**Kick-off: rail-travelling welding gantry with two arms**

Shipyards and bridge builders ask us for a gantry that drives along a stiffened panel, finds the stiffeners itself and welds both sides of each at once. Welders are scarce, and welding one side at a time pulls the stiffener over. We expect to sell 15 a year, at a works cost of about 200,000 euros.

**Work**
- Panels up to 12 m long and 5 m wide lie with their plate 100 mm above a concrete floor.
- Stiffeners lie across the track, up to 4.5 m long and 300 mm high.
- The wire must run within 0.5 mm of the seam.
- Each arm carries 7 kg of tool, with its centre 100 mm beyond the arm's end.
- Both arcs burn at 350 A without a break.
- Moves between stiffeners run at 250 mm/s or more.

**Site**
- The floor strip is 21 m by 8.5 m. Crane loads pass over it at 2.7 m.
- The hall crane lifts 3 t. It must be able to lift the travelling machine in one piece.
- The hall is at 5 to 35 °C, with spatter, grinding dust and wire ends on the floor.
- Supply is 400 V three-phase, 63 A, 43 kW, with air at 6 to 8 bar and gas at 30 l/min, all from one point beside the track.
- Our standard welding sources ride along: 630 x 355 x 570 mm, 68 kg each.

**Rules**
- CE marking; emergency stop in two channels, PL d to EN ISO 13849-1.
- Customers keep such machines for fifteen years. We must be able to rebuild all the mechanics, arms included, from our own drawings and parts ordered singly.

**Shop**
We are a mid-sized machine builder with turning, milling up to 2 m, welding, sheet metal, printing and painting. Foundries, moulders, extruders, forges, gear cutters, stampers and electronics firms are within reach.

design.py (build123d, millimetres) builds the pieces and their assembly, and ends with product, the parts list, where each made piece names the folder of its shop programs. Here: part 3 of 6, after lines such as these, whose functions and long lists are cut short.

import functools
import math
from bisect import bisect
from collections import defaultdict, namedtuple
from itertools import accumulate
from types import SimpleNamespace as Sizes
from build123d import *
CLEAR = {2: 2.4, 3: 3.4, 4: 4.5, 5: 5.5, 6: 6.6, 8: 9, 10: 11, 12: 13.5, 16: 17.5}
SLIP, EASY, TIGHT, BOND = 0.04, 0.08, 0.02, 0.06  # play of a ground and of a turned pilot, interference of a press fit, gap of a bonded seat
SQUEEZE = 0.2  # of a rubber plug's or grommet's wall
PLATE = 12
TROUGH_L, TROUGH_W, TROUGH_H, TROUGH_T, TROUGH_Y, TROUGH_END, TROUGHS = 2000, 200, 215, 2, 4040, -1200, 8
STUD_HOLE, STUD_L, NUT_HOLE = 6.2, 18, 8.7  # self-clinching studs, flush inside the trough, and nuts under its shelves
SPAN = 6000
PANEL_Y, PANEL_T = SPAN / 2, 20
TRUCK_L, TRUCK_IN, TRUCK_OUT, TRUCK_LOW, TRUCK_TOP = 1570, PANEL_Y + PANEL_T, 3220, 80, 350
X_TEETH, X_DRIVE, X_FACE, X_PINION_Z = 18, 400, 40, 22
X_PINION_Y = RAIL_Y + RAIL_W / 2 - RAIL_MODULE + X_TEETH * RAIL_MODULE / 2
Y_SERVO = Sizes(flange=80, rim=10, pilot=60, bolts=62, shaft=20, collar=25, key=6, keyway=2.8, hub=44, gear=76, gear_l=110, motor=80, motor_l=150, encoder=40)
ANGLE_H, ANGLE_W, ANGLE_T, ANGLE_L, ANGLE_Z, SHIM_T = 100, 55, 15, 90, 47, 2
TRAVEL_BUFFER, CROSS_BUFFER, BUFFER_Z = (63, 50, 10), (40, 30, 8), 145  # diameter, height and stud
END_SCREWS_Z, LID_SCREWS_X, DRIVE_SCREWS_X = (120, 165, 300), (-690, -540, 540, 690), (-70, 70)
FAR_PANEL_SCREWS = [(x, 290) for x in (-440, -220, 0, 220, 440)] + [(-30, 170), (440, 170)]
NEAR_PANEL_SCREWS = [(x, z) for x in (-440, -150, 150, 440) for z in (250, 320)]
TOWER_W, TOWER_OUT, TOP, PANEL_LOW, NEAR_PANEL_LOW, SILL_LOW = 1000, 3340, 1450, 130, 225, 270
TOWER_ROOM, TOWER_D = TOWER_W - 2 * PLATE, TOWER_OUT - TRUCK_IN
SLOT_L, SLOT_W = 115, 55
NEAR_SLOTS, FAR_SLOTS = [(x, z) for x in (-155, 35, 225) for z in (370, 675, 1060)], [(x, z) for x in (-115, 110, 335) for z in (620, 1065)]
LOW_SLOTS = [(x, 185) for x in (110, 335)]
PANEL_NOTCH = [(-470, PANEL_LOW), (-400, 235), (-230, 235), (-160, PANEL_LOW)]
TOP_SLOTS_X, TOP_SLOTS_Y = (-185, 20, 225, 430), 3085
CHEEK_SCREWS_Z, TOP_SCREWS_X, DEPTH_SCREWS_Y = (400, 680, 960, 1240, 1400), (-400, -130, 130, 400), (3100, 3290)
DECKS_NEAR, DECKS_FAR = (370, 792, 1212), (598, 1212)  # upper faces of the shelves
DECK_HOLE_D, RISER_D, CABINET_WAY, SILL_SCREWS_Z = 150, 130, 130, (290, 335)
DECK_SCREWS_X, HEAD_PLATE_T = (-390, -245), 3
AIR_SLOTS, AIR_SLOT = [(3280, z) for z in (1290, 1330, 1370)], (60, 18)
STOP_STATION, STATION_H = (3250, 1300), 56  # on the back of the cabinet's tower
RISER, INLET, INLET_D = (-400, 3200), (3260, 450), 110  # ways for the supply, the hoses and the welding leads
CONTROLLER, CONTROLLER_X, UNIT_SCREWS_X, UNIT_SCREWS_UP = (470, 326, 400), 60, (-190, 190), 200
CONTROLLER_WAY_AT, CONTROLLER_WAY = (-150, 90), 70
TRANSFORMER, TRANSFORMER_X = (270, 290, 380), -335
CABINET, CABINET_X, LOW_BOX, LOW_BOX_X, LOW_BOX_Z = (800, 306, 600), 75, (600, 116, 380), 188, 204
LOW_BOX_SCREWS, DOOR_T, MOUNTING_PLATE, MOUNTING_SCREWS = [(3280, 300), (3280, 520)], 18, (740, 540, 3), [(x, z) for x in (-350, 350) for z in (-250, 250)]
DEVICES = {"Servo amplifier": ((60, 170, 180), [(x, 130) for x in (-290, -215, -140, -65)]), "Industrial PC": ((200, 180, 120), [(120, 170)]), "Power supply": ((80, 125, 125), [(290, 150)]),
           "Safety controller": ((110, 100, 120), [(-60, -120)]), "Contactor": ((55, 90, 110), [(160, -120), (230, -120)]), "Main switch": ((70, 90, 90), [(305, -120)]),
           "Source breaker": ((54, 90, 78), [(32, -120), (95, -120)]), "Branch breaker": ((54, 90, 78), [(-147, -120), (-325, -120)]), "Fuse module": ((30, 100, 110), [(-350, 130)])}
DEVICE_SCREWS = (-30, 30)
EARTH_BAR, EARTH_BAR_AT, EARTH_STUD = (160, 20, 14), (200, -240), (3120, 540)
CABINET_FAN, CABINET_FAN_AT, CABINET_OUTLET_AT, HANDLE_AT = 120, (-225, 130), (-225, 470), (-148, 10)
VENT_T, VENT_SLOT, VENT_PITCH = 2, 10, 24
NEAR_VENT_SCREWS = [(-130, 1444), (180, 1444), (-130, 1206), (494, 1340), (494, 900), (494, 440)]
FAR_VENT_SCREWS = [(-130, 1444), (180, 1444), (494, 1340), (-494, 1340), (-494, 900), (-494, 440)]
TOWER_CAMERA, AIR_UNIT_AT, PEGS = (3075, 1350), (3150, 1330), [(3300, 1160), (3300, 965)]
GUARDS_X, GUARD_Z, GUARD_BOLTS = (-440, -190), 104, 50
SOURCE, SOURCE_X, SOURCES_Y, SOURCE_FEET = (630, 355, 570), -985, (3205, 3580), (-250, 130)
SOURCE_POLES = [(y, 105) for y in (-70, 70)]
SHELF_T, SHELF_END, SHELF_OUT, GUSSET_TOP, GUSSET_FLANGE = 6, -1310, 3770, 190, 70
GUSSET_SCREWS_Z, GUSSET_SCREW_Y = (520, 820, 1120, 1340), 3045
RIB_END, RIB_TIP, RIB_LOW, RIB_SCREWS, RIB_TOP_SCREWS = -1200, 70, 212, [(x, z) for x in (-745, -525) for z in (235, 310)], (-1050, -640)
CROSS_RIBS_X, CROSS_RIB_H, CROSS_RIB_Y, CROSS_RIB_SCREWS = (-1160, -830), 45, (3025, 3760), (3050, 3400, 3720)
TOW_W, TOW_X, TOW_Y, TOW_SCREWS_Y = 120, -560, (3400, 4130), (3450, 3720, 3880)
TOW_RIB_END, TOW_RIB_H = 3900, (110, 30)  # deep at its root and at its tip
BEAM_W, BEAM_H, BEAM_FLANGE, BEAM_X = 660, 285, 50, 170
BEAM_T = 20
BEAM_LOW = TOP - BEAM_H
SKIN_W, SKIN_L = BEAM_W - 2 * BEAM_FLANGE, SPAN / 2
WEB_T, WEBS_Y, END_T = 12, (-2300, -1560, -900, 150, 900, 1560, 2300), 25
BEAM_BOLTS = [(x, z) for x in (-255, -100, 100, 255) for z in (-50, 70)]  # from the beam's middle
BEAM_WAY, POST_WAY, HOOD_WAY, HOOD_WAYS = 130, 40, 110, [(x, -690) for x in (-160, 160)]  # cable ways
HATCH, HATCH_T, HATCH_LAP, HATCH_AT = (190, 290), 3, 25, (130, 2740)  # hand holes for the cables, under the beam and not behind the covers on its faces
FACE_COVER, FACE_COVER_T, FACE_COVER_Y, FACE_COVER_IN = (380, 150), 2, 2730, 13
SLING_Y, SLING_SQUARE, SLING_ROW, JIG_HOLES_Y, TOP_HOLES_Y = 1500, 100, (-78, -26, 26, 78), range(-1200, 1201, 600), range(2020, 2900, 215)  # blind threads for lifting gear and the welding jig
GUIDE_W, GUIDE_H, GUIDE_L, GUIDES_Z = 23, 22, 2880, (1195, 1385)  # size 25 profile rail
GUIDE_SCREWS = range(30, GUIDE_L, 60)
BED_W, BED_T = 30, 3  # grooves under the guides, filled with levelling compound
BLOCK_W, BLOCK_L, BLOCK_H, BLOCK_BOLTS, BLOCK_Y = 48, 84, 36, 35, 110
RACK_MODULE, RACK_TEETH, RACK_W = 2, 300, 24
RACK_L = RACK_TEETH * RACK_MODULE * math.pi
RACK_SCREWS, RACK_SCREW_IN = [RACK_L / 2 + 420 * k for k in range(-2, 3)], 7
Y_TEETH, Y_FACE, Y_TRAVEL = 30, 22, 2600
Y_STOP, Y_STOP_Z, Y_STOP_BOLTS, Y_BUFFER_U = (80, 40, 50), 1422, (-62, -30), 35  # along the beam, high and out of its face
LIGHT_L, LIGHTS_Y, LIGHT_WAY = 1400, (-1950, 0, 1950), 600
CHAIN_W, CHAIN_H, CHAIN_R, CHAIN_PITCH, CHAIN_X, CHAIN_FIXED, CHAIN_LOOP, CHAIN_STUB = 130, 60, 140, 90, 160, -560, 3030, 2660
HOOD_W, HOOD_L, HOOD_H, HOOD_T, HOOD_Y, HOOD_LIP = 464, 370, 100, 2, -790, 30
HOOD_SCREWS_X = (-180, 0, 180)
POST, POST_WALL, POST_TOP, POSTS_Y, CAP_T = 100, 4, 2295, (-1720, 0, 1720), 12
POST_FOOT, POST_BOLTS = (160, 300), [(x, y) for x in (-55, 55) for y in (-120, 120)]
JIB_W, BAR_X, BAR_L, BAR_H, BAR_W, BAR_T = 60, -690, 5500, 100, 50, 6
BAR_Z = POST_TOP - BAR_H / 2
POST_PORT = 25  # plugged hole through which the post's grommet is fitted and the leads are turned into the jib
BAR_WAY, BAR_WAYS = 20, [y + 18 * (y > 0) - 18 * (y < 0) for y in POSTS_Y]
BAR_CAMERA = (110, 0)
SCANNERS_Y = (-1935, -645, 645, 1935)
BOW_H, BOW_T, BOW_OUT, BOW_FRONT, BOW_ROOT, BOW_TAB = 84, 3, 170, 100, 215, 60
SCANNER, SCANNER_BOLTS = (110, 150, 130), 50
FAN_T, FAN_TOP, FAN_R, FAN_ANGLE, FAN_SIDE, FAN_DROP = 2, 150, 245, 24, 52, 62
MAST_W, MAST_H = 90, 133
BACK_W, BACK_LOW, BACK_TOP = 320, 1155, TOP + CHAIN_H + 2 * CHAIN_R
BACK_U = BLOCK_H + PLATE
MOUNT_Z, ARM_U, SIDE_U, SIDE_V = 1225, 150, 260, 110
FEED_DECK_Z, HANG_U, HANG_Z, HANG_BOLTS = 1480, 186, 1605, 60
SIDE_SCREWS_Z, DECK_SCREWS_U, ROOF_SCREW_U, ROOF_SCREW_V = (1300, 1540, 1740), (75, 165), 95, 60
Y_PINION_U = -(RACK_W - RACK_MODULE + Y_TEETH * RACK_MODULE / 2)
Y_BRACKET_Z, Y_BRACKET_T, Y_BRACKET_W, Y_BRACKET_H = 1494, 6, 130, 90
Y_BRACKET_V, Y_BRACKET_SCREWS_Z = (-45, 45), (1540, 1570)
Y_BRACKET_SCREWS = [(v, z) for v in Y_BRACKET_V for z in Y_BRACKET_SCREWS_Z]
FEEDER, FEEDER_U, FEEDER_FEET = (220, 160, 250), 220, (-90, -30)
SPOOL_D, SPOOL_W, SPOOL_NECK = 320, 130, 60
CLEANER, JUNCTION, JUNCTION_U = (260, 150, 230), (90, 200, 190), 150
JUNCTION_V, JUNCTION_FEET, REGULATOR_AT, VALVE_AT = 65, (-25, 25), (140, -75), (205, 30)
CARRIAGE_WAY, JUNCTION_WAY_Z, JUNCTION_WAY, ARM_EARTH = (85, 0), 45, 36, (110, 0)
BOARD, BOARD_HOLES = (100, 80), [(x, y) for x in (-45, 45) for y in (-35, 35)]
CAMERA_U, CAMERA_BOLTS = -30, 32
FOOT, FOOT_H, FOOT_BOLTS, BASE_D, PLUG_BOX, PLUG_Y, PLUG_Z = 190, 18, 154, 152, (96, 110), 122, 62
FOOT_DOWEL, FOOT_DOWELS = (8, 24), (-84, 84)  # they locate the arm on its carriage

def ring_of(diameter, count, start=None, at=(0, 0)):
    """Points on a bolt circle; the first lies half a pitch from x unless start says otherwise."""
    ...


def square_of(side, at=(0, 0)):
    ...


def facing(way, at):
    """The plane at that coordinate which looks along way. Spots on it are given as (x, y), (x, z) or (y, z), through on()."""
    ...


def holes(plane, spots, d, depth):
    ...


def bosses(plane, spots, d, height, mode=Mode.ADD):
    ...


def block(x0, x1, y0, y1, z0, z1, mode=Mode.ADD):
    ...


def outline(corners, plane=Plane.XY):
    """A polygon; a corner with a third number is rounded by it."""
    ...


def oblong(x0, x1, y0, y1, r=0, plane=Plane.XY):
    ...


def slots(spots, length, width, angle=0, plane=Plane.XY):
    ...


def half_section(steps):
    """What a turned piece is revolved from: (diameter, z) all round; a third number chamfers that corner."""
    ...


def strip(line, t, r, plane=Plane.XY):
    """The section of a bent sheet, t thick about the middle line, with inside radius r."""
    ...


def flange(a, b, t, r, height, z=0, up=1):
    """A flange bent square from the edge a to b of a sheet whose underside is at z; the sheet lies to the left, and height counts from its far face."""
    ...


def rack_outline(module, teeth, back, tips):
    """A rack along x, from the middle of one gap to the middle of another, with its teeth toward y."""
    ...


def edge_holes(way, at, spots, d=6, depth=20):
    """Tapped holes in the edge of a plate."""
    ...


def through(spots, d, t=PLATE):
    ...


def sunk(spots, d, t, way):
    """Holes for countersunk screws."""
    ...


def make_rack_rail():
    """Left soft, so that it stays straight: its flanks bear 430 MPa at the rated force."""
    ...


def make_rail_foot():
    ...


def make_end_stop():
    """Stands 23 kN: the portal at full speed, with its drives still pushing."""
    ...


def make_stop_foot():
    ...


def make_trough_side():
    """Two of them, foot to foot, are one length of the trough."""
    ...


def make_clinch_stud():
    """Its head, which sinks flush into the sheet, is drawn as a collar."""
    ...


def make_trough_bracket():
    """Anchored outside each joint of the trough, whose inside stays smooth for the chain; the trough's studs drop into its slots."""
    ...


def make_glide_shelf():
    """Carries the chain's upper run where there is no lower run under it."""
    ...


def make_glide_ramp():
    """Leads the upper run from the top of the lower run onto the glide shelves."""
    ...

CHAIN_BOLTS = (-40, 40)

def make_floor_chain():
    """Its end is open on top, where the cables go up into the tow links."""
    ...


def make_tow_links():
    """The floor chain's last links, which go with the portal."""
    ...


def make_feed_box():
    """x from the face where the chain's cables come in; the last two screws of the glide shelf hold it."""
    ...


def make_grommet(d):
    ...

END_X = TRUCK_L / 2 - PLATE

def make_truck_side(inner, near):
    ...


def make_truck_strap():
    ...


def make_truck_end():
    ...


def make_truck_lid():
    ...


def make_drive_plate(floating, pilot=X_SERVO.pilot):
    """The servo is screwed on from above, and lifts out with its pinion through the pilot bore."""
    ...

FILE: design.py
def make_safety_scanner():
    """z out of the face that it is screwed to."""
    with BuildPart() as p:
        extrude(oblong(-55, 55, -22, 22, 6), 40)
        with Locations((0, 0, 52)):
            Cylinder(48, 40, rotation=(90, 0, 0))
        holes(facing("-z", 0), [(-GUARD_BOLTS / 2, 0), (GUARD_BOLTS / 2, 0)], 6, 14)
    return p.part


# ================================================================ Towers
CHEEK_X = TOWER_W / 2 - PLATE / 2
TOWER_SPOTS = [(side * CHEEK_X, z) for side in (-1, 1) for z in CHEEK_SCREWS_Z] + [(x, TOP - PLATE / 2) for x in TOP_SCREWS_X]
BEHIND_BEAM = [(x, z) for x, z in TOWER_SPOTS if x > BEAM_X - BEAM_W / 2 and z > BEAM_LOW]
TOWER_SCREWS = [spot for spot in TOWER_SPOTS if spot not in BEHIND_BEAM]
BEAM_Z = TOP - BEAM_H / 2
TOWER_BOLTS = [(BEAM_X + x, BEAM_Z + z) for x, z in BEAM_BOLTS]
CONTROLLER_SCREWS = [(CONTROLLER_X + x, z + UNIT_SCREWS_UP) for z in DECKS_NEAR[:2] for x in UNIT_SCREWS_X]
TRANSFORMER_SCREWS = [(TRANSFORMER_X + x, z + UNIT_SCREWS_UP) for z in DECKS_NEAR[:2] for x in (-80, 80)]
CABINET_SCREWS = [(CABINET_X + x, DECKS_FAR[0] + z) for x in (-190, 190) for z in (100, 530)]
PAIR = [(-CAMERA_BOLTS / 2, 0), (CAMERA_BOLTS / 2, 0)]


def pair_at(spot):
    return [(spot[0] + a, spot[1] + b) for a, b in PAIR]


def deck_screws(decks):
    return [(y, z - PLATE / 2) for z in (*decks, TOP) for y in DEPTH_SCREWS_Y]


def panel_screws(near):
    """Those that go through the panel alone, and those that go through the head plate too."""
    spots = TOWER_SCREWS + [(x, z - PLATE / 2) for z in (DECKS_NEAR if near else DECKS_FAR) for x in DECK_SCREWS_X]
    return [spot for spot in spots if spot[1] < BEAM_LOW], [spot for spot in spots if spot[1] > BEAM_LOW]


SILL_SCREWS = [(TOWER_OUT - PLATE / 2, z) for z in SILL_SCREWS_Z]
GUSSET_SCREWS = [(GUSSET_SCREW_Y, z) for z in GUSSET_SCREWS_Z]


def make_tower_panel(near):
    low, notch = (NEAR_PANEL_LOW, []) if near else (PANEL_LOW, PANEL_NOTCH)
    with BuildPart() as p:
        extrude(outline([(-TOWER_W / 2, low), *notch, (TOWER_W / 2, low), (TOWER_W / 2, TOP), (-TOWER_W / 2, TOP)]), PANEL_T)
        extrude(slots(NEAR_SLOTS if near else FAR_SLOTS + LOW_SLOTS, SLOT_L, SLOT_W), PANEL_T, mode=Mode.SUBTRACT)
        through(sum(panel_screws(near), CONTROLLER_SCREWS + TRANSFORMER_SCREWS if near else CABINET_SCREWS), CLEAR[6], PANEL_T)
        sunk(BEHIND_BEAM, 5, PANEL_T, "-z" if near else "+z")
        through(NEAR_PANEL_SCREWS if near else FAR_PANEL_SCREWS, CLEAR[8], PANEL_T)
        through(TOWER_BOLTS, CLEAR[16], PANEL_T)
        through([(BEAM_X, BEAM_Z)], BEAM_WAY, PANEL_T)
    return p.part


def make_head_plate():
    """Faces the tower's head beside the beam."""
    with BuildPart() as p:
        extrude(oblong(-TOWER_W / 2, BEAM_X - BEAM_W / 2 - 1, BEAM_LOW, TOP), HEAD_PLATE_T)
        through(panel_screws(True)[1], CLEAR[6], HEAD_PLATE_T)
    return p.part


def make_tower_cheek(near, front):
    """x outward from the panel, y up."""
    here = lambda spots: [(y - TRUCK_IN, z) for y, z in spots]
    leg = TRUCK_OUT - TRUCK_IN
    with BuildPart() as p:
        extrude(outline([(0, TRUCK_TOP), (leg, TRUCK_TOP), (leg, SILL_LOW), (TOWER_D, SILL_LOW), (TOWER_D, TOP), (0, TOP)]), PLATE)
        through(here(deck_screws(DECKS_NEAR if near else DECKS_FAR) + SILL_SCREWS * near), CLEAR[6])
        edge_holes("-x", 0, [z for x, z in TOWER_SCREWS if (x < 0) == front], 6, 22)
        edge_holes("-x", 0, [z for x, z in BEHIND_BEAM if x == CHEEK_X and not front], 5, 16)
        edge_holes("+x", TOWER_D, [z for x, z in (NEAR_VENT_SCREWS if near else FAR_VENT_SCREWS) if x == (-CHEEK_X if front else CHEEK_X)], 5, 16)
        if near and front:
            through(here(pair_at(TOWER_CAMERA)), CLEAR[5])
            through(here([TOWER_CAMERA]), 14)
        elif near:
            through(here(PEGS), 8)
        elif front:
            through(here(GUSSET_SCREWS), 8)
            through(here([EARTH_STUD]), 6)
            through(here(pair_at(AIR_UNIT_AT)), CLEAR[5])
            through(here([INLET]), INLET_D)
            extrude(slots(here(AIR_SLOTS), *AIR_SLOT), PLATE, mode=Mode.SUBTRACT)
        else:
            through(here(LOW_BOX_SCREWS), CLEAR[6])
            through(here(pair_at(STOP_STATION)), CLEAR[5])
            through(here([STOP_STATION]), 14)
    return p.part


def make_tower_deck(top=False):
    """y outward from the panel."""
    with BuildPart() as p:
        extrude(oblong(-TOWER_ROOM / 2, TOWER_ROOM / 2, 0, TOWER_D), PLATE)
        for way, side in (("+x", 1), ("-x", -1)):
            edge_holes(way, side * TOWER_ROOM / 2, [y - TRUCK_IN for y in DEPTH_SCREWS_Y])
        edge_holes("+y", TOWER_D, [x for x, z in NEAR_VENT_SCREWS if z == (TOP if top else DECKS_NEAR[-1]) - PLATE / 2], 5, 16)
        if top:
            for spots, d, depth in ((TOWER_SCREWS, 6, 22), (BEHIND_BEAM, 5, 16)):
                edge_holes("-y", 0, [x for x, z in spots if x in TOP_SCREWS_X], d, depth)
            extrude(slots([(x, TOP_SLOTS_Y - TRUCK_IN) for x in TOP_SLOTS_X], 70, 36), PLATE, mode=Mode.SUBTRACT)
        else:
            edge_holes("-y", 0, DECK_SCREWS_X)
            through([(X_DRIVE, X_PINION_Y - TRUCK_IN)], DECK_HOLE_D)
            through([(RISER[0], RISER[1] - TRUCK_IN)], RISER_D)
    return p.part


def make_sill():
    with BuildPart() as p:
        extrude(oblong(-TOWER_ROOM / 2, TOWER_ROOM / 2, SILL_LOW, DECKS_NEAR[0] - PLATE), PLATE)
        for way, side in (("+x", 1), ("-x", -1)):
            edge_holes(way, side * TOWER_ROOM / 2, SILL_SCREWS_Z)
    return p.part


def make_vent_panel(corners, fields, screws):
    with BuildPart() as p:
        extrude(outline(corners), VENT_T)
        for x, count, z, length in fields:
            extrude(slots([(x + k * VENT_PITCH, z) for k in range(count)], length, VENT_SLOT, 90), VENT_T, mode=Mode.SUBTRACT)
        through(screws, CLEAR[5], VENT_T)
    return p.part


def make_peg():
    with BuildPart() as p:
        revolve(half_section([(0, -PLATE), (8, -PLATE), (8, 0), (18, 0), (18, 80), (28, 84), (28, 90, 2), (0, 90)]), Axis.Z)
    return p.part


# ---- Units in the towers stand on their origin, with their backs on y = 0 and their fronts toward -y
FAN_AT, SWITCHES_AT = (-125, 225), (95, 325)


def make_controller():
    w, d, h = CONTROLLER
    door = facing("-y", -d)
    with BuildPart() as p:
        block(-w / 2, w / 2, -d, 0, 0, h)
        block(3 - w / 2, w / 2 - 3, 3 - d, -10, 3, h - 3, Mode.SUBTRACT)
        holes(door, [FAN_AT], 130, 3)
        for z in (90, 335):
            extrude(slots([(-185 + 11 * k, z) for k in range(12)], 34, 5.5, 90, Plane.XZ.offset(d)), -3, mode=Mode.SUBTRACT)
        block(-45, -5, -d - 8, -d, 70, 115)
        bosses(door, [(195, 210)], 22, 5)
        holes(facing("+y", 0), [(x, UNIT_SCREWS_UP) for x in UNIT_SCREWS_X], 6, 10)
        holes(facing("+x", w / 2), [CONTROLLER_WAY_AT], CONTROLLER_WAY, 3)
    return p.part


def make_controller_fan():
    door = facing("-y", -CONTROLLER[1])
    with BuildPart() as p:
        bosses(door.offset(-25), [FAN_AT], 130, 28)
        holes(door.offset(3), ring_of(84, 8, at=FAN_AT), 26, 20)
    return p.part


def make_controller_panel():
    x, z = SWITCHES_AT
    door = facing("-y", -CONTROLLER[1] - 3)
    with BuildPart() as p:
        block(x - 115, x + 115, -CONTROLLER[1] - 3, -CONTROLLER[1], z - 42, z + 42)
        bosses(door, [(x - 85, z), (x - 45, z)], 26, 12)
        bosses(door, [(x + 72, z)], 62, 10)
        block(x + 66, x + 78, -CONTROLLER[1] - 30, -CONTROLLER[1] - 3, z - 30, z + 30)
    return p.part


def make_stop_button():
    with BuildPart() as p:
        revolve(half_section([(0, 0), (56, 0), (56, 2), (24, 2), (24, 18), (40, 20), (40, 30, 3), (0, 30)]), Axis.Z)
    return p.part


def make_stop_station():
    """The box of the emergency stop on the cabinet's tower."""
    with BuildPart() as p:
        extrude(oblong(-36, 36, -36, 36, 8), STATION_H)
        holes(facing("-z", 0), PAIR, 5, 14)
    return p.part


def make_controller_boards():
    """Main board, six-axis amplifier, stop board and supply, on the back wall."""
    with BuildPart() as p:
        block(-170, 170, -14, -10, 20, 310)
        block(-160, 60, -150, -14, 30, 170)
        for x in range(-150, 60, 35):
            block(x, x + 22, -170, -150, 50, 150)
        block(80, 160, -120, -14, 30, 170)
        for z in (200, 245, 290):
            block(-160, 160, -210, -14, z, z + 2)
    return p.part


def make_transformer():
    w, d, h = TRANSFORMER
    with BuildPart() as p:
        block(-w / 2, w / 2, 30 - d, 0, 0, h)
        for x0, x1 in ((-w / 2, -55), (-25, 75)):
            block(x0, x1, -d, 30 - d, 10, h - 10)
            block(x0 + 15, x1 - 15, -d - 18, -d, 70, 150)
        holes(facing("+y", 0), [(x, UNIT_SCREWS_UP) for x in (-80, 80)], 6, 14)
    return p.part


DOOR_LOCKS = [(-170, 14), (-170, CABINET[2] - 14)]
PLATE_OFF = 24  # the mounting plate's back, from the cabinet's
CABINET_STUD, DOOR_STUD, STUD_H = (120, -230), (150, 0), 12  # for the earth wires
EARTH_BAR_SCREWS = (-65, 65)


def make_cabinet():
    w, d, h = CABINET
    with BuildPart() as p:
        block(-w / 2, w / 2, -d, 0, 0, h)
        block(2 - w / 2, w / 2 - 2, -d, -8, 2, h - 2, Mode.SUBTRACT)
        holes(facing("+x", w / 2), [CABINET_FAN_AT, CABINET_OUTLET_AT], CABINET_FAN - 6, 2)
        bosses(facing("+z", 2), [CABINET_STUD], 7, STUD_H)
        for z in (0, h - 26):
            block(-w / 2, w / 2, -d, 8 - d, z, z + 26)
        studs = [(x, h / 2 + z) for x, z in MOUNTING_SCREWS]
        bosses(facing("-y", 0), studs, 18, PLATE_OFF)
        holes(facing("-y", -PLATE_OFF), studs, 6, 14)
        holes(facing("-y", -d), [(side * (w / 4 + x), z) for side in (-1, 1) for x, z in DOOR_LOCKS], 6, 8)
        holes(facing("+y", 0), [(CABINET_X - x, z - DECKS_FAR[0]) for x, z in CABINET_SCREWS], 6, 8)
        for way, z in (("-z", 0), ("+z", h)):
            holes(facing(way, z), [(CABINET_X - X_DRIVE, TRUCK_IN - X_PINION_Y)], CABINET_WAY, 2)
    return p.part


def make_cabinet_fan(at):
    """The fan blows filtered air in from behind the louvres; a filter like its own lets it out higher up"""
    (y, z), half, wall = at, CABINET_FAN / 2, facing("+x", CABINET[0] / 2)
    with BuildPart() as p:
        extrude(oblong(y - half, y + half, z - half, z + half, 6, wall), 25)
        holes(wall.offset(25), ring_of(76, 6, at=at), 34, 25)
    return p.part


ENTRIES = {DECKS_FAR[0]: [], DECKS_FAR[0] + CABINET[2]: []}  # the cables that pass the cabinet's floor and its roof: where, and how thick


def make_cable_entry(z):
    """Shuts the cabinet's floor or roof."""
    up, outside = 1 if z == DECKS_FAR[0] else -1, CABINET_WAY + 5 * SQUEEZE
    with BuildPart() as p:
        revolve(half_section([(0, 2), (CABINET_WAY + 8, 2, 1), (CABINET_WAY + 8, 0), (outside, 0), (outside, -6, 1), (CABINET_WAY - 4, -6), (CABINET_WAY - 4, 0), (0, 0)]), Axis.Z)
        for x, y, d in ENTRIES[z]:
            holes(facing("+z", 2), [(x, up * y)], d, 2)
    return p.part


def make_door_handle():
    x, y = HANDLE_AT
    with BuildPart() as p:
        extrude(oblong(x - 13, x + 13, y - 24, y + 24, 8, facing("+z", DOOR_T)), 12)
    return p.part


def make_earth_bar():
    l, w, h = EARTH_BAR
    with BuildPart() as p:
        extrude(oblong(-l / 2, l / 2, -w / 2, w / 2), h)
        holes(facing("-z", 0), [(x, 0) for x in EARTH_BAR_SCREWS], 5, 12)
    return p.part


def make_cabinet_door():
    w, d, h = CABINET
    with BuildPart() as p:
        extrude(oblong(2 - w / 4, w / 4 - 1, 2 - h / 2, h / 2 - 2, 4), DOOR_T)
        through([(x, z - h / 2) for x, z in DOOR_LOCKS], CLEAR[6], DOOR_T)
        holes(facing("+z", DOOR_T), [(x, z - h / 2) for x, z in DOOR_LOCKS], 14, 6)
        bosses(facing("-z", 0), [DOOR_STUD], 7, STUD_H)
    return p.part


def device_screws(spot):
    return [(spot[0], spot[1] + z) for z in DEVICE_SCREWS]


EARTH_SCREWS = [(EARTH_BAR_AT[0] + x, EARTH_BAR_AT[1]) for x in EARTH_BAR_SCREWS]


def make_mounting_plate():
    w, h, t = MOUNTING_PLATE
    with BuildPart() as p:
        extrude(oblong(-w / 2, w / 2, -h / 2, h / 2, 6), t)
        through(MOUNTING_SCREWS, CLEAR[6], t)
        through([s for _, spots in DEVICES.values() for spot in spots for s in device_screws(spot)] + EARTH_SCREWS, CLEAR[5], t)
    return p.part


def make_device(name):
    w, h, d = DEVICES[name][0]
    with BuildPart() as p:
        extrude(oblong(-w / 2, w / 2, -h / 2, h / 2, 3), d - 12)
        for y in (-h / 3, h / 3):
            block(8 - w / 2, w / 2 - 8, y - 9, y + 9, d - 12, d)
        holes(facing("-z", 0), device_screws((0, 0)), 5, 12)
    return p.part


def make_board():
    with BuildPart() as p:
        extrude(oblong(-BOARD[0] / 2, BOARD[0] / 2, -BOARD[1] / 2, BOARD[1] / 2), 1.6)
        through(BOARD_HOLES, 3.2, 1.6)
    return p.part


def make_low_box():
    w, d, h = LOW_BOX
    with BuildPart() as p:
        block(-w / 2, w / 2, -d, 0, 0, h)
        block(10 - w / 2, w / 2 - 3, 3 - d, -3, 3, h - 3, Mode.SUBTRACT)
        bosses(facing("-y", -d), [(x, h - 60) for x in (-150, 150)], 26, 4)
        holes(facing("+y", 0), [(0, INLET[1] - LOW_BOX_Z)], 80, 3)
        block(-120, 120, -45, -3, 120, 180)
        holes(facing("-x", -w / 2), [(TRUCK_OUT - y, z - LOW_BOX_Z) for y, z in LOW_BOX_SCREWS], 6, 10)
    return p.part


def make_air_unit():
    """z out of the plate, y up."""
    with BuildPart() as p:
        block(-75, 75, -22, 30, 0, 56)
        for x in (-50, 0, 50):
            bosses(facing("-y", -22), [(x, 30)], 40, 85)
            bosses(facing("+y", 30), [(x, 30)], 32, 30)
        holes(facing("-z", 0), PAIR, 5, 14)
    return p.part


def make_camera():
    with BuildPart() as p:
        with BuildSketch(Plane.XZ):
            with BuildLine():
                Polyline((0, 92), (0, 0), (52, 0), (52, 40), (48, 44))
                RadiusArc((48, 44), (0, 92), -48)
            make_face()
        revolve(axis=Axis.Z)
        holes(facing("-z", 0), PAIR, 5, 14)
    return p.part


# ================================================================ Welding sources and their shelf
SHELF_R = 8
SHELF_Z = TRUCK_TOP + SHELF_T
RIB_Y = TRUCK_OUT + PLATE / 2
SOURCE_SCREWS = [(SOURCE_X + x, y) for y in SOURCES_Y for x in SOURCE_FEET]
SHELF_SCREWS = [(x, RIB_Y) for x in RIB_TOP_SCREWS] + [(x, y) for x in CROSS_RIBS_X for y in CROSS_RIB_SCREWS]
TOW_SCREWS = [(TOW_X, y) for y in TOW_SCREWS_Y]  # the last one lies beyond the shelf


def make_source_shelf():
    """The gusset lies in x and y; shelf and rear flange are bent down from it."""
    t, r, back = SHELF_T, SHELF_R, -TOWER_W / 2
    low, rear = SHELF_Z + r, back - t - r
    with BuildPart() as p:
        extrude(outline([(SHELF_END, low), (rear, low), (rear, TOP), (back - GUSSET_TOP, TOP, 30), (SHELF_END, low + 20)]), t)
        add(flange((SHELF_END, low), (rear - 8, low), t, r, SHELF_OUT - PANEL_Y, up=-1))
        add(flange((rear, low + 16), (rear, TOP), t, r, GUSSET_FLANGE, up=-1))
        holes(facing("+y", SHELF_Z), [(x, PANEL_Y + t - y) for x, y in SHELF_SCREWS + TOW_SCREWS[:-1]], CLEAR[6], t)
        holes(facing("+y", SHELF_Z), [(x, PANEL_Y + t - y) for x, y in SOURCE_SCREWS], CLEAR[8], t)
        holes(facing("+x", back), [(z, PANEL_Y + t - y) for y, z in GUSSET_SCREWS], CLEAR[8], t)
    return p.part

def make_shelf_rib():
    back = -TOWER_W / 2 - 2
    with BuildPart() as p:
        extrude(outline([(RIB_END, TRUCK_TOP), (RIB_END, TRUCK_TOP - RIB_TIP), (-TRUCK_L / 2 + 15, RIB_LOW), (back, RIB_LOW), (back, TRUCK_TOP - 16), (-TRUCK_L / 2 + 190, TRUCK_TOP - 16), (-TRUCK_L / 2 + 190, TRUCK_TOP),
                         (LID_SCREWS_X[0] + 10, TRUCK_TOP), (LID_SCREWS_X[0] + 10, TRUCK_TOP - 16), (LID_SCREWS_X[0] - 10, TRUCK_TOP - 16), (LID_SCREWS_X[0] - 10, TRUCK_TOP)]), PLATE)
        for x in CROSS_RIBS_X:
            block(x - PLATE / 2 - 0.3, x + PLATE / 2 + 0.3, TRUCK_TOP - CROSS_RIB_H, TRUCK_TOP, 0, PLATE, Mode.SUBTRACT)
        through(RIB_SCREWS, CLEAR[10])
        through([(-END_X - PLATE / 2, END_SCREWS_Z[-1])], 14)
        edge_holes("+y", TRUCK_TOP, RIB_TOP_SCREWS)
    return p.part


def make_cross_rib():
    """Lies in a notch of the shelf rib and carries the outer source."""
    inner, outer = CROSS_RIB_Y
    with BuildPart() as p:
        extrude(outline([(inner, TRUCK_TOP), (inner, TRUCK_TOP - CROSS_RIB_H, 6), (SOURCES_Y[1], TRUCK_TOP - CROSS_RIB_H), (outer, TRUCK_TOP - 25, 6), (outer, TRUCK_TOP)]), PLATE)
        edge_holes("+y", TRUCK_TOP, CROSS_RIB_SCREWS)
    return p.part


def make_tow_rib():
    """Welded to the shelf rib, it carries the tow arm and the shelf's rear edge."""
    root, top = TRUCK_OUT + PLATE, TRUCK_TOP - PLATE
    with BuildPart() as p:
        extrude(outline([(root, top), (root, top - TOW_RIB_H[0]), (TOW_RIB_END, top - TOW_RIB_H[1], 6), (TOW_RIB_END, top)]), PLATE)
        edge_holes("+y", top, TOW_SCREWS_Y, 6, 22)
    return p.part


def make_tow_arm():
    with BuildPart() as p:
        extrude(oblong(-TOW_W / 2, TOW_W / 2, *TOW_Y, 15), PLATE)
        through([(0, y) for y in TOW_SCREWS_Y], CLEAR[6])
        through([(0, TROUGH_Y + y) for y in CHAIN_BOLTS], CLEAR[6])
    return p.part


def make_source():
    """The front looks along -x."""
    l, w, h = SOURCE
    with BuildPart() as p:
        extrude(oblong(8 - w / 2, w / 2 - 8, 14, h - 14, 26, Plane.YZ), l / 2 - 45, both=True)
        bosses(Plane.XY, [(x, 0) for x in SOURCE_FEET], 26, 14)
        holes(facing("-z", 0), [(x, 0) for x in SOURCE_FEET], 8, 20)
        for side in (-1, 1):
            for z in range(150, 440, 20):
                block(70, 200, side * (w / 2 - 14), side * w / 2, z, z + 9, Mode.SUBTRACT)
    return p.part


def make_source_frame():
    """The two moulded ends, with their corner guards and the handles between them."""
    l, w, h = SOURCE
    with BuildPart() as p:
        for side in (-1, 1):
            extrude(oblong(4 - w / 2, w / 2 - 4, 8, h - 8, 30, facing("+x", side * (l / 2 - 25) - 20)), 40)
            for y in (-1, 1):
                for z0 in (0, h - 62):
                    extrude(oblong(y * (w / 2 - 31) - 31, y * (w / 2 - 31) + 31, z0, z0 + 62, 16, facing("+x", side * (l / 2 - 22.5) - 22.5)), 45)
        bosses(facing("+x", 30 - l / 2), [(y * (w / 2 - 11), h - 11) for y in (-1, 1)], 13, l - 60)
        for z0, z1 in ((60, 315), (370, 490)):
            block(-l / 2, 14 - l / 2, -125, 125, z0, z1, Mode.SUBTRACT)
    return p.part


def make_source_panel(upper):
    face = 14 - SOURCE[0] / 2
    z0, z1 = (370, 490) if upper else (60, 315)
    with BuildPart() as p:
        block(face - 6, face, -125, 125, z0, z1)
        if upper:
            bosses(facing("-x", face - 6), [(0, 420)], 44, 18)
        else:
            bosses(facing("-x", face - 6), SOURCE_POLES, 46, 34)
            bosses(facing("-x", face - 6), [(-85, 190), (-85, 265)], 34, 14)
    return p.part


# ================================================================ Beam: x across it from its middle, y along it
GUIDE_HOLES = [(side * y, z - BEAM_Z) for side in (-1, 1) for y in GUIDE_SCREWS for z in GUIDES_Z]
RACK_HOLES = [(k - 1.5) * RACK_L + s for k in range(3) for s in RACK_SCREWS]
Y_STOP_Y = Y_TRAVEL + BACK_W / 2 + CROSS_BUFFER[1]
FACE_COVERS = [(side * FACE_COVER_Y, sum(GUIDES_Z) / 2) for side in (-1, 1)]
FACE_COVER_SCREWS = [(y * (FACE_COVER[0] / 2 - FACE_COVER_IN), z * (FACE_COVER[1] / 2 - FACE_COVER_IN)) for y in (-1, 1) for z in (-1, 1)]
LIGHT_SCREWS = (-500, 500)
HATCH_SCREWS = [(x * (HATCH[0] - HATCH_LAP) / 2, y * (HATCH[1] - HATCH_LAP) / 2) for x in (-1, 1) for y in (-1, 1)]
HOOD_SCREWS = [(x, HOOD_Y - HOOD_LIP / 2 - 2) for x in HOOD_SCREWS_X]
CHAIN_SCREWS = [(side * CHAIN_X + x, CHAIN_FIXED) for side in (-1, 1) for x in CHAIN_BOLTS]


def beam_section():
    """The extruded channel, as (x out of its web, z), with the two grooves for the guides' beds."""
    h = BEAM_H / 2
    grooves = [(x, z - BEAM_Z + edge * BED_W / 2) for z in GUIDES_Z for x, edge in ((0, -1), (-BED_T, -1), (-BED_T, 1), (0, 1))]
    return [(0, -h), *grooves, (0, h), (-BEAM_FLANGE, h), (-BEAM_FLANGE, h - BEAM_T), (-BEAM_T, h - BEAM_T), (-BEAM_T, BEAM_T - h), (-BEAM_FLANGE, BEAM_T - h), (-BEAM_FLANGE, -h)]


def make_beam_side():
    face, blind = facing("+x", 0), BEAM_T - 5
    with BuildPart() as p:
        extrude(outline(beam_section(), Plane.XZ), SPAN / 2, both=True)
        holes(face, GUIDE_HOLES, 6, BEAM_T)
        holes(face, [(side * (Y_STOP_Y - y), Y_STOP_Z - BEAM_Z) for side in (-1, 1) for y in Y_STOP_BOLTS], 8, BEAM_T)
        holes(face, [(at + y, high + z - BEAM_Z) for at, high in FACE_COVERS for y, z in FACE_COVER_SCREWS], 5, blind)
        holes(face, [spot for side in (-1, 1) for spot in square_of(SLING_SQUARE, (side * SLING_Y, 0))] + [(y, 0) for y in JIG_HOLES_Y], 10, blind)
        holes(face, [(side * SLING_Y + y, 0) for side in (-1, 1) for y in SLING_ROW], 6, blind)
        holes(facing("+z", BEAM_H / 2), [(-RACK_SCREW_IN, y) for y in RACK_HOLES], 6, 18)
    return p.part


def make_guide_bed():
    """Cast in its groove against a straight master, once the beam is welded."""
    with BuildPart() as p:
        block(-GUIDE_L, GUIDE_L, -BED_W / 2, BED_W / 2, -BED_T, 0)
        holes(facing("+z", 0), [(side * x, 0) for side in (-1, 1) for x in GUIDE_SCREWS], 7, BED_T)
    return p.part


def make_face_cover():
    w, h = FACE_COVER
    with BuildPart() as p:
        extrude(oblong(-w / 2, w / 2, -h / 2, h / 2, 4), FACE_COVER_T)
        through(FACE_COVER_SCREWS, CLEAR[5], FACE_COVER_T)
    return p.part


def make_beam_skin(top, side=1):
    """Half the beam long, from its middle toward that side."""
    mine = lambda spots: [(x, y) for x, y in spots if y * side > 0]
    with BuildPart() as p:
        extrude(oblong(-SKIN_W / 2, SKIN_W / 2, *sorted((0, side * SKIN_L))), BEAM_T)
        if top:
            through(mine([(x, at + y) for at in POSTS_Y for x, y in POST_BOLTS]), 10, BEAM_T)
            through([(0, y) for y in POSTS_Y if y * side >= 0], POST_WAY, BEAM_T)
            holes(facing("+z", BEAM_T), [(0, side * y) for y in TOP_HOLES_Y], 8, BEAM_T - 5)
            if side < 0:
                through(CHAIN_SCREWS + HOOD_SCREWS, 6, BEAM_T)
                through(HOOD_WAYS, HOOD_WAY, BEAM_T)
        else:
            through(mine([(0, at + y) for at in LIGHTS_Y for y in LIGHT_SCREWS]), 6, BEAM_T)
            through(mine([(0, at + y) for at in LIGHTS_Y for y in (-LIGHT_WAY, LIGHT_WAY)]), 14, BEAM_T)
            through([(HATCH_AT[0] + x, HATCH_AT[1] + y) for x, y in HATCH_SCREWS], 6, BEAM_T)
            with BuildSketch() as opening:
                with Locations(HATCH_AT):
                    RectangleRounded(*(size - 2 * HATCH_LAP for size in HATCH), 30)
            extrude(opening.sketch, BEAM_T, mode=Mode.SUBTRACT)
    return p.part


def make_hatch(camera=False):
    with BuildPart() as p:
        extrude(oblong(-HATCH[0] / 2, HATCH[0] / 2, -HATCH[1] / 2, HATCH[1] / 2, 8), HATCH_T)
        through(HATCH_SCREWS, CLEAR[6], HATCH_T)
        if camera:
            through(PAIR, CLEAR[5], HATCH_T)
            through([(0, 0)], 14, HATCH_T)
    return p.part


def make_beam_web(end):
    """A diaphragm or an end block."""
    t, w, h = END_T if end else WEB_T, BEAM_W / 2 - BEAM_T, BEAM_H / 2 - BEAM_T
    with BuildPart() as p:
        extrude(oblong(-w, w, -h, h, 8), t)
        through([(0, 0)], BEAM_WAY, t)
        if end:
            through(BEAM_BOLTS, 16, t)
    return p.part


def guide_section(play=0):
    w, waist = GUIDE_W / 2 + play, GUIDE_W / 2 - 3 + play
    half = [(w, 0), (w, 8), (waist, 11), (waist, 14), (w, 17), (w, GUIDE_H + play)]
    return outline(half + [(-y, z) for y, z in half[::-1]], Plane.YZ)


def make_guide_rail(length, screws):
    with BuildPart() as p:
        extrude(guide_section(), length, dir=(1, 0, 0))
        through([(x, 0) for x in screws], 7, GUIDE_H)
        holes(facing("+z", GUIDE_H), [(x, 0) for x in screws], 11, 9)
    return p.part


def make_guide_block():
    with BuildPart() as p:
        block(-BLOCK_L / 2, BLOCK_L / 2, -BLOCK_W / 2, BLOCK_W / 2, 5.5, BLOCK_H)
        extrude(guide_section(0.03), BLOCK_L, both=True, mode=Mode.SUBTRACT)
        holes(facing("+z", BLOCK_H), square_of(BLOCK_BOLTS), 6, 10)
    return p.part


def make_beam_rack():
    spots = [(x, RACK_SCREW_IN) for x in RACK_SCREWS]
    with BuildPart() as p:
        extrude(rack_outline(RACK_MODULE, RACK_TEETH, 0, RACK_W), RACK_W, dir=(0, 0, 1))
        through(spots, CLEAR[6], RACK_W)
        holes(facing("+z", RACK_W), spots, 11, 7)
    return p.part


def make_carriage_stop():
    """z out of the beam's face, x along the beam from the face that holds the buffer."""
    length, high, out = Y_STOP
    with BuildPart() as p:
        block(-length, 0, -high / 2, high / 2, 0, out)
        through([(x, 0) for x in Y_STOP_BOLTS], CLEAR[8], out)
        holes(facing("+x", 0), [(0, Y_BUFFER_U)], CROSS_BUFFER[2], 18)
    return p.part


def make_work_light():
    with BuildPart() as p:
        extrude(oblong(-30, 30, 0, 36, 12, Plane.XZ), LIGHT_L / 2, both=True)
        through([(0, y) for y in LIGHT_SCREWS], CLEAR[6], 36)
        holes(facing("+z", 36), [(0, y) for y in LIGHT_SCREWS], 11, 28)
    return p.part


def make_hood():
    t, r = HOOD_T, 2.5
    half, top = HOOD_W / 2 - t - r, HOOD_H - t
    with BuildPart() as p:
        block(-half, half, t + r, HOOD_L, top, HOOD_H)
        add(flange((half, t + r + 3), (half, HOOD_L), t, r, HOOD_H - 1, top, -1))
        add(flange((-half, HOOD_L), (-half, t + r + 3), t, r, HOOD_H - 1, top, -1))
        extrude(strip([(20, top + t / 2), (t / 2, top + t / 2), (t / 2, t / 2), (-HOOD_LIP, t / 2)], t, r, Plane.YZ), half - 3, both=True)
        through([(x, y - HOOD_Y) for x, y in HOOD_SCREWS], CLEAR[6], t)
    return p.part


# ================================================================ Scanner frame
POST_LOW, JIB_L = TOP + PLATE, BEAM_X - POST / 2 - BAR_X
BOW_SCREWS = (-BOW_ROOT - BOW_TAB + 22, BOW_ROOT + BOW_TAB - 22)
FAN_APEX = FAN_TOP / 2 / math.tan(math.radians(FAN_ANGLE))


def box_section(w, h, plane=Plane.XY):
    with BuildSketch(plane) as sketch:
        RectangleRounded(w, h, 2 * POST_WALL)
        RectangleRounded(w - 2 * POST_WALL, h - 2 * POST_WALL, POST_WALL, mode=Mode.SUBTRACT)
    return sketch.sketch


def make_post():
    with BuildPart() as p:
        extrude(box_section(POST, POST), POST_TOP - POST_LOW)
        holes(facing("-x", -POST / 2), [(0, BAR_Z - POST_LOW)], BAR_WAY, POST_WALL)
        holes(facing("+x", POST / 2), [(0, BAR_Z - POST_LOW)], POST_PORT, POST_WALL)
    return p.part


def make_post_foot():
    with BuildPart() as p:
        extrude(oblong(-POST_FOOT[0] / 2, POST_FOOT[0] / 2, -POST_FOOT[1] / 2, POST_FOOT[1] / 2, 8), PLATE)
        through(POST_BOLTS, CLEAR[10])
        through([(0, 0)], POST_WAY)
    return p.part


def make_post_cap():
    with BuildPart() as p:
        extrude(oblong(-POST / 2, POST / 2, -POST / 2, POST / 2, 2 * POST_WALL), CAP_T)
        through([(0, 0)], 12, CAP_T)
    return p.part


def make_jib():
    with BuildPart() as p:
        extrude(box_section(JIB_W, BAR_H, Plane.YZ), JIB_L)
    return p.part


def make_scanner_bar():
    """Channel; x from its back toward the flanges' tips."""
    h, t = BAR_H / 2, BAR_T
    with BuildPart() as p:
        extrude(outline([(0, -h), (BAR_W, -h), (BAR_W, t - h), (t, t - h), (t, h - t), (BAR_W, h - t), (BAR_W, h), (0, h)], Plane.XZ), BAR_L / 2, both=True)
        holes(facing("+x", t), [(at + y, 0) for at in SCANNERS_Y for y in BOW_SCREWS], 6, t)
        holes(facing("+x", t), [(y, 0) for y in BAR_WAYS], BAR_WAY, t)
        holes(facing("+x", t), pair_at(BAR_CAMERA), CLEAR[5], t)
    return p.part


def make_bar_camera():
    with BuildPart() as p:
        revolve(half_section([(0, 0), (80, 0), (80, 50), (92, 50), (92, 84), (72, 112), (36, 126), (0, 126)]), Axis.Z)
        holes(facing("-z", 0), PAIR, 5, 14)
    return p.part


def make_mast():
    with BuildPart() as p:
        with BuildSketch():
            with BuildLine():
                Polyline((-MAST_W / 2, MAST_H - MAST_W / 2), (15 - MAST_W / 2, 0), (MAST_W / 2 - 15, 0), (MAST_W / 2, MAST_H - MAST_W / 2))
                ThreePointArc((MAST_W / 2, MAST_H - MAST_W / 2), (0, MAST_H), (-MAST_W / 2, MAST_H - MAST_W / 2))
            make_face()
        extrude(amount=CAP_T, dir=(0, 0, 1))
        through([(0, MAST_H - MAST_W / 2)], 22, CAP_T)
    return p.part


def make_beacon():
    with BuildPart() as p:
        revolve(half_section([(7, -CAP_T - 3), (12, -CAP_T - 3), (12, 0), (70, 0), (70, 28), (62, 30), (62, 105, 8), (0, 105), (0, 10), (7, 10)]), Axis.Z)
    return p.part


def make_scanner_bow():
    t, out = BOW_T, BOW_OUT - BOW_T / 2
    half = [(t / 2, BOW_ROOT + BOW_TAB), (t / 2, BOW_ROOT), (out, BOW_FRONT)]
    with BuildPart() as p:
        extrude(strip(half + [(x, -y) for x, y in half[::-1]], t, 4), BOW_H / 2, both=True)
        holes(facing("+x", t), [(y, 0) for y in BOW_SCREWS], CLEAR[6], t)
        holes(facing("+x", BOW_OUT), [(y, 0) for y in (-SCANNER_BOLTS, SCANNER_BOLTS)], CLEAR[6], t)
    return p.part


def make_scanner():
    d, w, h = SCANNER
    with BuildPart() as p:
        extrude(oblong(-d / 2, d / 2, -w / 2, w / 2, 8, facing("+z", 50 - h)), h)
        with Locations((0, 0, 50 - h - 40)):
            Cylinder(48, d - 16, rotation=(0, 90, 0))
        for way, side in (("+x", 1), ("-x", -1)):
            holes(facing(way, side * d / 2), [(y, z) for y in (-SCANNER_BOLTS, SCANNER_BOLTS) for z in (0, -FAN_DROP)], 6, 14)
    return p.part


def make_scanner_guard():
    """Half of a fan-shaped cage; it hangs toward -y from its screws."""
    apex, outer = Vector(0, FAN_APEX + 16), FAN_APEX + FAN_R
    spot = lambda r, a: tuple(apex + Vector(0, -r).rotate(Axis.Z, a))[:2]
    top = FAN_APEX / math.cos(math.radians(FAN_ANGLE))
    with BuildPart() as p:
        with BuildSketch():
            with BuildLine():
                Polyline(spot(outer, FAN_ANGLE), spot(top, FAN_ANGLE), spot(top, -FAN_ANGLE), spot(outer, -FAN_ANGLE))
                ThreePointArc(spot(outer, -FAN_ANGLE), spot(outer, 0), spot(outer, FAN_ANGLE))
            make_face()
            for a in range(-18, 19, 4):
                with Locations(Location(spot(outer - 55, a), a + 90)):
                    SlotOverall(76, 13, mode=Mode.SUBTRACT)
                with Locations(Location(spot(top + 75, a * 0.85), a + 90)):
                    SlotOverall(60, 7, mode=Mode.SUBTRACT)
        extrude(amount=FAN_T, dir=(0, 0, 1))
        add(flange(spot(outer - 4, FAN_ANGLE), spot(top + 4, FAN_ANGLE), FAN_T, 2.5, FAN_SIDE, up=-1))
        add(flange(spot(top + 4, -FAN_ANGLE), spot(outer - 4, -FAN_ANGLE), FAN_T, 2.5, FAN_SIDE, up=-1))
        through([(-SCANNER_BOLTS, 0), (SCANNER_BOLTS, 0)], CLEAR[6], FAN_T)
    return p.part


# ================================================================ Carriages
BLOCK_SCREWS = [s for v in (-BLOCK_Y, BLOCK_Y) for z in GUIDES_Z for s in square_of(BLOCK_BOLTS, (v, z))]
BACK_SCREWS = [(v, z) for v in (-SIDE_V, SIDE_V) for z in SIDE_SCREWS_Z] + [(v, MOUNT_Z + PLATE / 2) for v in (-55, 55)]
SOLE_SCREWS = [(u, v) for u in (80, 160, 240) for v in (-SIDE_V, SIDE_V)]
ROOF_SCREWS = [(u, side * v) for u, v in ((ROOF_SCREW_U, SIDE_V), (BLOCK_H + PLATE / 2, ROOF_SCREW_V)) for side in (-1, 1)]
SIDE_OUT, SIDE_IN = SIDE_V + PLATE / 2, SIDE_V - PLATE / 2
CHAIN_U = CHAIN_X - BEAM_W / 2
HANG_SCREWS = square_of(HANG_BOLTS, (HANG_U, HANG_Z))
TONGUE_SCREWS = [(BLOCK_H + PLATE / 2, v) for v in (-30, 30)]
TONGUE_T = 6


def make_back_plate():
    with BuildPart() as p:
        extrude(outline([(-BACK_W / 2, BACK_LOW, 6), (BACK_W / 2, BACK_LOW, 6), (BACK_W / 2, TOP, 20), (SIDE_OUT + 6, TOP + 30, 20), (SIDE_OUT + 6, BACK_TOP), (-SIDE_OUT - 6, BACK_TOP),
                         (-SIDE_OUT - 6, TOP + 30, 20), (-BACK_W / 2, TOP, 20)]), PLATE)
        through(BLOCK_SCREWS + BACK_SCREWS + Y_BRACKET_SCREWS, CLEAR[6])
        edge_holes("-y", BACK_LOW, [v for _, v in TONGUE_SCREWS])
        edge_holes("+y", BACK_TOP, (-ROOF_SCREW_V, ROOF_SCREW_V))
    return p.part


def make_side_plate():
    low = MOUNT_Z + PLATE
    with BuildPart() as p:
        extrude(outline([(BACK_U, low), (SIDE_U, low), (SIDE_U, low + 40, 20), (185, 1420, 30), (185, 1490, 30), (245, 1550, 30), (245, 1660, 30), (195, BACK_TOP), (BACK_U, BACK_TOP)]), PLATE)
        for u in (80, 125):
            extrude(oblong(u, u + 32, 1295, 1425, 8), PLATE, mode=Mode.SUBTRACT)
        through(HANG_SCREWS + [(u, FEED_DECK_Z - PLATE / 2) for u in DECK_SCREWS_U], CLEAR[6])
        edge_holes("-x", BACK_U, SIDE_SCREWS_Z)
        edge_holes("-y", low, sorted({u for u, _ in SOLE_SCREWS}))
        edge_holes("+y", BACK_TOP, [ROOF_SCREW_U])
    return p.part


def make_arm_plate():
    """It shuts the arm's base, out to the end of the connector box."""
    out = ARM_U + PLUG_Y
    with BuildPart() as p:
        extrude(outline([(BACK_U, -SIDE_OUT - 4), (out, -SIDE_OUT - 4, 6), (out, SIDE_OUT + 4, 6), (BACK_U, SIDE_OUT + 4)]), PLATE)
        through([(ARM_U, v) for v in FOOT_DOWELS], FOOT_DOWEL[0] + TIGHT)
        through(SOLE_SCREWS, CLEAR[6])
        through(square_of(FOOT_BOLTS, (ARM_U, 0)), CLEAR[10])
        through([VALVE_AT], 8)
        through([ARM_EARTH], 6)
        edge_holes("-x", BACK_U, (-55, 55))
    return p.part


def make_feeder_deck():
    with BuildPart() as p:
        extrude(oblong(BACK_U, SIDE_U, -SIDE_IN, SIDE_IN), PLATE)
        through([(FEEDER_U + u, 0) for u in FEEDER_FEET], CLEAR[6])
        through([CARRIAGE_WAY], 50)
        for way, side in (("+y", 1), ("-y", -1)):
            edge_holes(way, side * SIDE_IN, DECK_SCREWS_U)
    return p.part


def make_roof_plate():
    with BuildPart() as p:
        extrude(oblong(CHAIN_U - 70, 205, -SIDE_OUT - 6, SIDE_OUT + 6, 10), PLATE)
        through(ROOF_SCREWS + [(CHAIN_U + u, 0) for u in CHAIN_BOLTS] + [(JUNCTION_U, JUNCTION_V + v) for v in JUNCTION_FEET], CLEAR[6])
        through([REGULATOR_AT], CLEAR[10])
        through([CARRIAGE_WAY], 50)
        extrude(oblong(CHAIN_U - 45, -20, -100, -45, 15), PLATE, mode=Mode.SUBTRACT)
    return p.part


def make_drive_bracket():
    t, back = Y_BRACKET_T, BLOCK_H - SHIM_T
    with BuildPart() as p:
        extrude(strip([(Y_PINION_U - 43, t / 2), (back - t / 2, t / 2), (back - t / 2, Y_BRACKET_H + 4)], t, 8, Plane.XZ), Y_BRACKET_W / 2, both=True)
        through([(Y_PINION_U, 0)], Y_SERVO.pilot + 0.2, t)
        through(square_of(Y_SERVO.bolts, (Y_PINION_U, 0)), CLEAR[6], t)
        holes(facing("+x", back), [(v, z - Y_BRACKET_Z) for v, z in Y_BRACKET_SCREWS], 6, t)
    return p.part


def make_drive_shim():
    """One of a set from 1 to 3 mm, which sets the cross pinion's mesh: it drops over the bracket's loosened screws.."""
    low, top = Y_BRACKET_Z + 20, Y_BRACKET_Z + Y_BRACKET_H + 20
    with BuildPart() as p:
        extrude(oblong(-Y_BRACKET_W / 2, Y_BRACKET_W / 2, low, top, 3), SHIM_T)
        extrude(slots([(v, low) for v in Y_BRACKET_V], 2 * (Y_BRACKET_SCREWS_Z[1] - low) + CLEAR[6], CLEAR[6], 90), SHIM_T, mode=Mode.SUBTRACT)
    return p.part


def make_camera_tongue():
    with BuildPart() as p:
        extrude(oblong(CAMERA_U - 55, BACK_U + 4, -55, 55, 10), TONGUE_T)
        through(TONGUE_SCREWS, CLEAR[6], TONGUE_T)
        through(pair_at((CAMERA_U, 0)), CLEAR[5], TONGUE_T)
    return p.part


def make_feeder():
    l, w, h = FEEDER
    with BuildPart() as p:
        extrude(oblong(-l / 2, l / 2, -w / 2, w / 2, 10), h)
        bosses(facing("+x", l / 2), [(0, 120)], 44, 25)
        bosses(facing("+z", h), [(60, -40), (60, 40)], 26, 20)
        holes(facing("-z", 0), [(u, 0) for u in FEEDER_FEET], 6, 14)
    return p.part


def make_spool_case():
    """z out of the side plate."""
    far = SPOOL_NECK + SPOOL_W
    with BuildPart() as p:
        revolve(half_section([(0, 0), (110, 0), (110, SPOOL_NECK), (SPOOL_D - 14, SPOOL_NECK, 8), (SPOOL_D - 14, SPOOL_NECK + 40), (SPOOL_D, SPOOL_NECK + 40), (SPOOL_D, SPOOL_NECK + 52),
                              (SPOOL_D - 14, SPOOL_NECK + 52), (SPOOL_D - 14, far, 10), (SPOOL_D - 70, far), (0, far + 12)]), Axis.Z)
        holes(facing("-z", 0), square_of(HANG_BOLTS), 6, 14)
    return p.part


def make_cleaner():
    """Wire cutter, nozzle reamer and spray; x outward, y along the beam, from the middle of its screws."""
    l, w, h = CLEANER
    with BuildPart() as p:
        extrude(oblong(30 - l / 2, 30 + l / 2, -h / 4, h / 2, 6, Plane.XZ), w / 2, both=True)
        bosses(facing("+z", h / 2), [(120, 0)], 26, 30)
        bosses(facing("+x", 30 + l / 2), [(0, 30)], 50, 8)
        for way, side in (("+y", 1), ("-y", -1)):
            holes(facing(way, side * w / 2), square_of(HANG_BOLTS), 6, 14)
    return p.part


def make_cleaner_head():
    l, w, h = CLEANER
    with BuildPart() as p:
        block(50 - l / 2, l / 2 + 25, -w / 2 + 10, w / 2 - 10, -h / 2, -h / 4)
        bosses(facing("-z", -h / 2), [(110, -30), (110, 30)], 40, 30)
    return p.part


def make_shut_off_valve():
    with BuildPart() as p:
        revolve(half_section([(0, -PLATE), (8, -PLATE), (8, 0), (30, 0), (30, 50), (0, 50)]), Axis.Z)
        extrude(oblong(-36, 36, 50, 130, 14, facing("+x", -25)), 75)
    return p.part


def make_gas_regulator():
    with BuildPart() as p:
        revolve(half_section([(0, -2 * PLATE), (10, -2 * PLATE), (10, 0), (30, 0), (30, 60), (0, 60)]), Axis.Z)
        extrude(oblong(-170, 25, -50, 50, 20, facing("+z", 60)), 55)
        bosses(facing("+z", 115), [(-120, 0), (-30, 0)], 56, 30)
    return p.part


LID_SCREWS = [(v * (JUNCTION[1] / 2 - 12), z) for v in (-1, 1) for z in (20, JUNCTION[2] - 12)]


def make_junction_box():
    d, w, h = JUNCTION
    with BuildPart() as p:
        extrude(oblong(-w / 2, w / 2, 0, h, 6, facing("+x", -d / 2)), d - 6)
        block(3 - d / 2, d / 2, 3 - w / 2, w / 2 - 3, 10, h - 3, Mode.SUBTRACT)
        bosses(facing("+x", -d / 2), LID_SCREWS, 20, d - 6)
        holes(facing("+x", d / 2 - 6), LID_SCREWS, 4, 14)
        studs = [(v, h / 2 + z) for v, z in BOARD_HOLES]
        bosses(facing("+x", -d / 2), studs, 7, 13)
        holes(facing("+x", 13 - d / 2), studs, 3, 10)
        holes(facing("-z", 0), [(0, v) for v in JUNCTION_FEET], 6, 10)
        holes(facing("-x", -d / 2), [(0, JUNCTION_WAY_Z)], JUNCTION_WAY, 3)
    return p.part


def make_junction_lid():
    d, w, h = JUNCTION
    with BuildPart() as p:
        extrude(oblong(-w / 2, w / 2, 0, h, 6), 6)
        through(LID_SCREWS, CLEAR[4], 6)
    return p.part


# ================================================================ The pieces
PIECES, MAKERS = {}, {}
ALU, SOFT_ALU, STEEL, ZINCED = "aluminium 6061-T6", "aluminium 5052-H32", "mild steel S235", "galvanised steel DX51D"
BEAM_GREY, TRUCK_GREY = "#7f8289 paint", "#92959d paint"
BRIGHT, GREY, DARK, BLACK, YELLOW, RED, WHITE = "#b4b8c0 paint", "#8d9096 paint", "#3c3e42 paint", "#151515 paint", "#e3de1e paint", "#c4161c paint", "#f4f4f0 paint"


def made(name, material, finish, maker, *sizes):
    PIECES[name], MAKERS[name] = {"folder": name.lower().replace(" ", "_"), "material": material, "finish": finish}, functools.partial(maker, *sizes)


def bought(name, sold_as, finish, grams, maker, *sizes, **more):
    PIECES[name], MAKERS[name] = {"bought": sold_as, "finish": finish, "grams": grams, **more}, functools.partial(maker, *sizes)


def standard(name, sold_as, maker, *sizes):
    PIECES[name], MAKERS[name] = {"bought": sold_as}, functools.partial(maker, *sizes)


def thread(male, d, pitch, z0, z1):
    return {"male": male, "d": d, "pitch": pitch, "from": [0, 0, z0], "to": [0, 0, z1]}


@functools.cache
def shape(name):
    return MAKERS[name]()


made("Rack rail", "steel C45", "#4a4c50 paint", make_rack_rail)
made("Rail foot", STEEL, "blackened steel", make_rail_foot)
made("End stop", STEEL, DARK, make_end_stop)
made("Stop foot", STEEL, DARK, make_stop_foot)
made("Trough side", ZINCED, "zinc steel", make_trough_side)
made("Trough bracket", STEEL, "zinc steel", make_trough_bracket)
bought("Clinch stud", "self-clinching flush stud M6 x 18", "zinc steel", 4, make_clinch_stud, threads=[thread(True, 6, 1, TROUGH_T, STUD_L)])
made("Glide shelf", ZINCED, "zinc steel", make_glide_shelf)
made("Glide ramp", ZINCED, "zinc steel", make_glide_ramp)
bought("Floor chain", "energy chain 170 x 44, R 75", "#4a4c50 plastic", 36000, make_floor_chain, material="PA6-GF30")
bought("Tow links", "energy chain end links 170 x 44 with strain relief and steel thread inserts", "#4a4c50 plastic", 3500, make_tow_links, material="PA6-GF30", tapped=True)
bought("Feed box", "terminal box with glands and strain relief for 400 V 63 A, network, gas, air and welding return", GREY, 2400, make_feed_box, tapped=True)
for d in (BAR_WAY, JUNCTION_WAY, CONTROLLER_WAY, INLET_D):
    bought(f"Grommet {d}", f"rubber grommet {d}", "black rubber", d / 7, make_grommet, d, material="rubber EPDM")
made("Cabinet truck side", STEEL, TRUCK_GREY, make_truck_side, True, False)
made("Controller truck side", STEEL, TRUCK_GREY, make_truck_side, True, True)
made("Truck outer side", STEEL, TRUCK_GREY, make_truck_side, False, False)
made("Controller outer side", STEEL, TRUCK_GREY, make_truck_side, False, True)
made("Truck strap", STEEL, TRUCK_GREY, make_truck_strap)
made("Truck end", STEEL, TRUCK_GREY, make_truck_end)
made("Truck lid", STEEL, TRUCK_GREY, make_truck_lid)
made("Drive plate", STEEL, TRUCK_GREY, make_drive_plate, False)
made("Floating plate", STEEL, TRUCK_GREY, make_drive_plate, True)
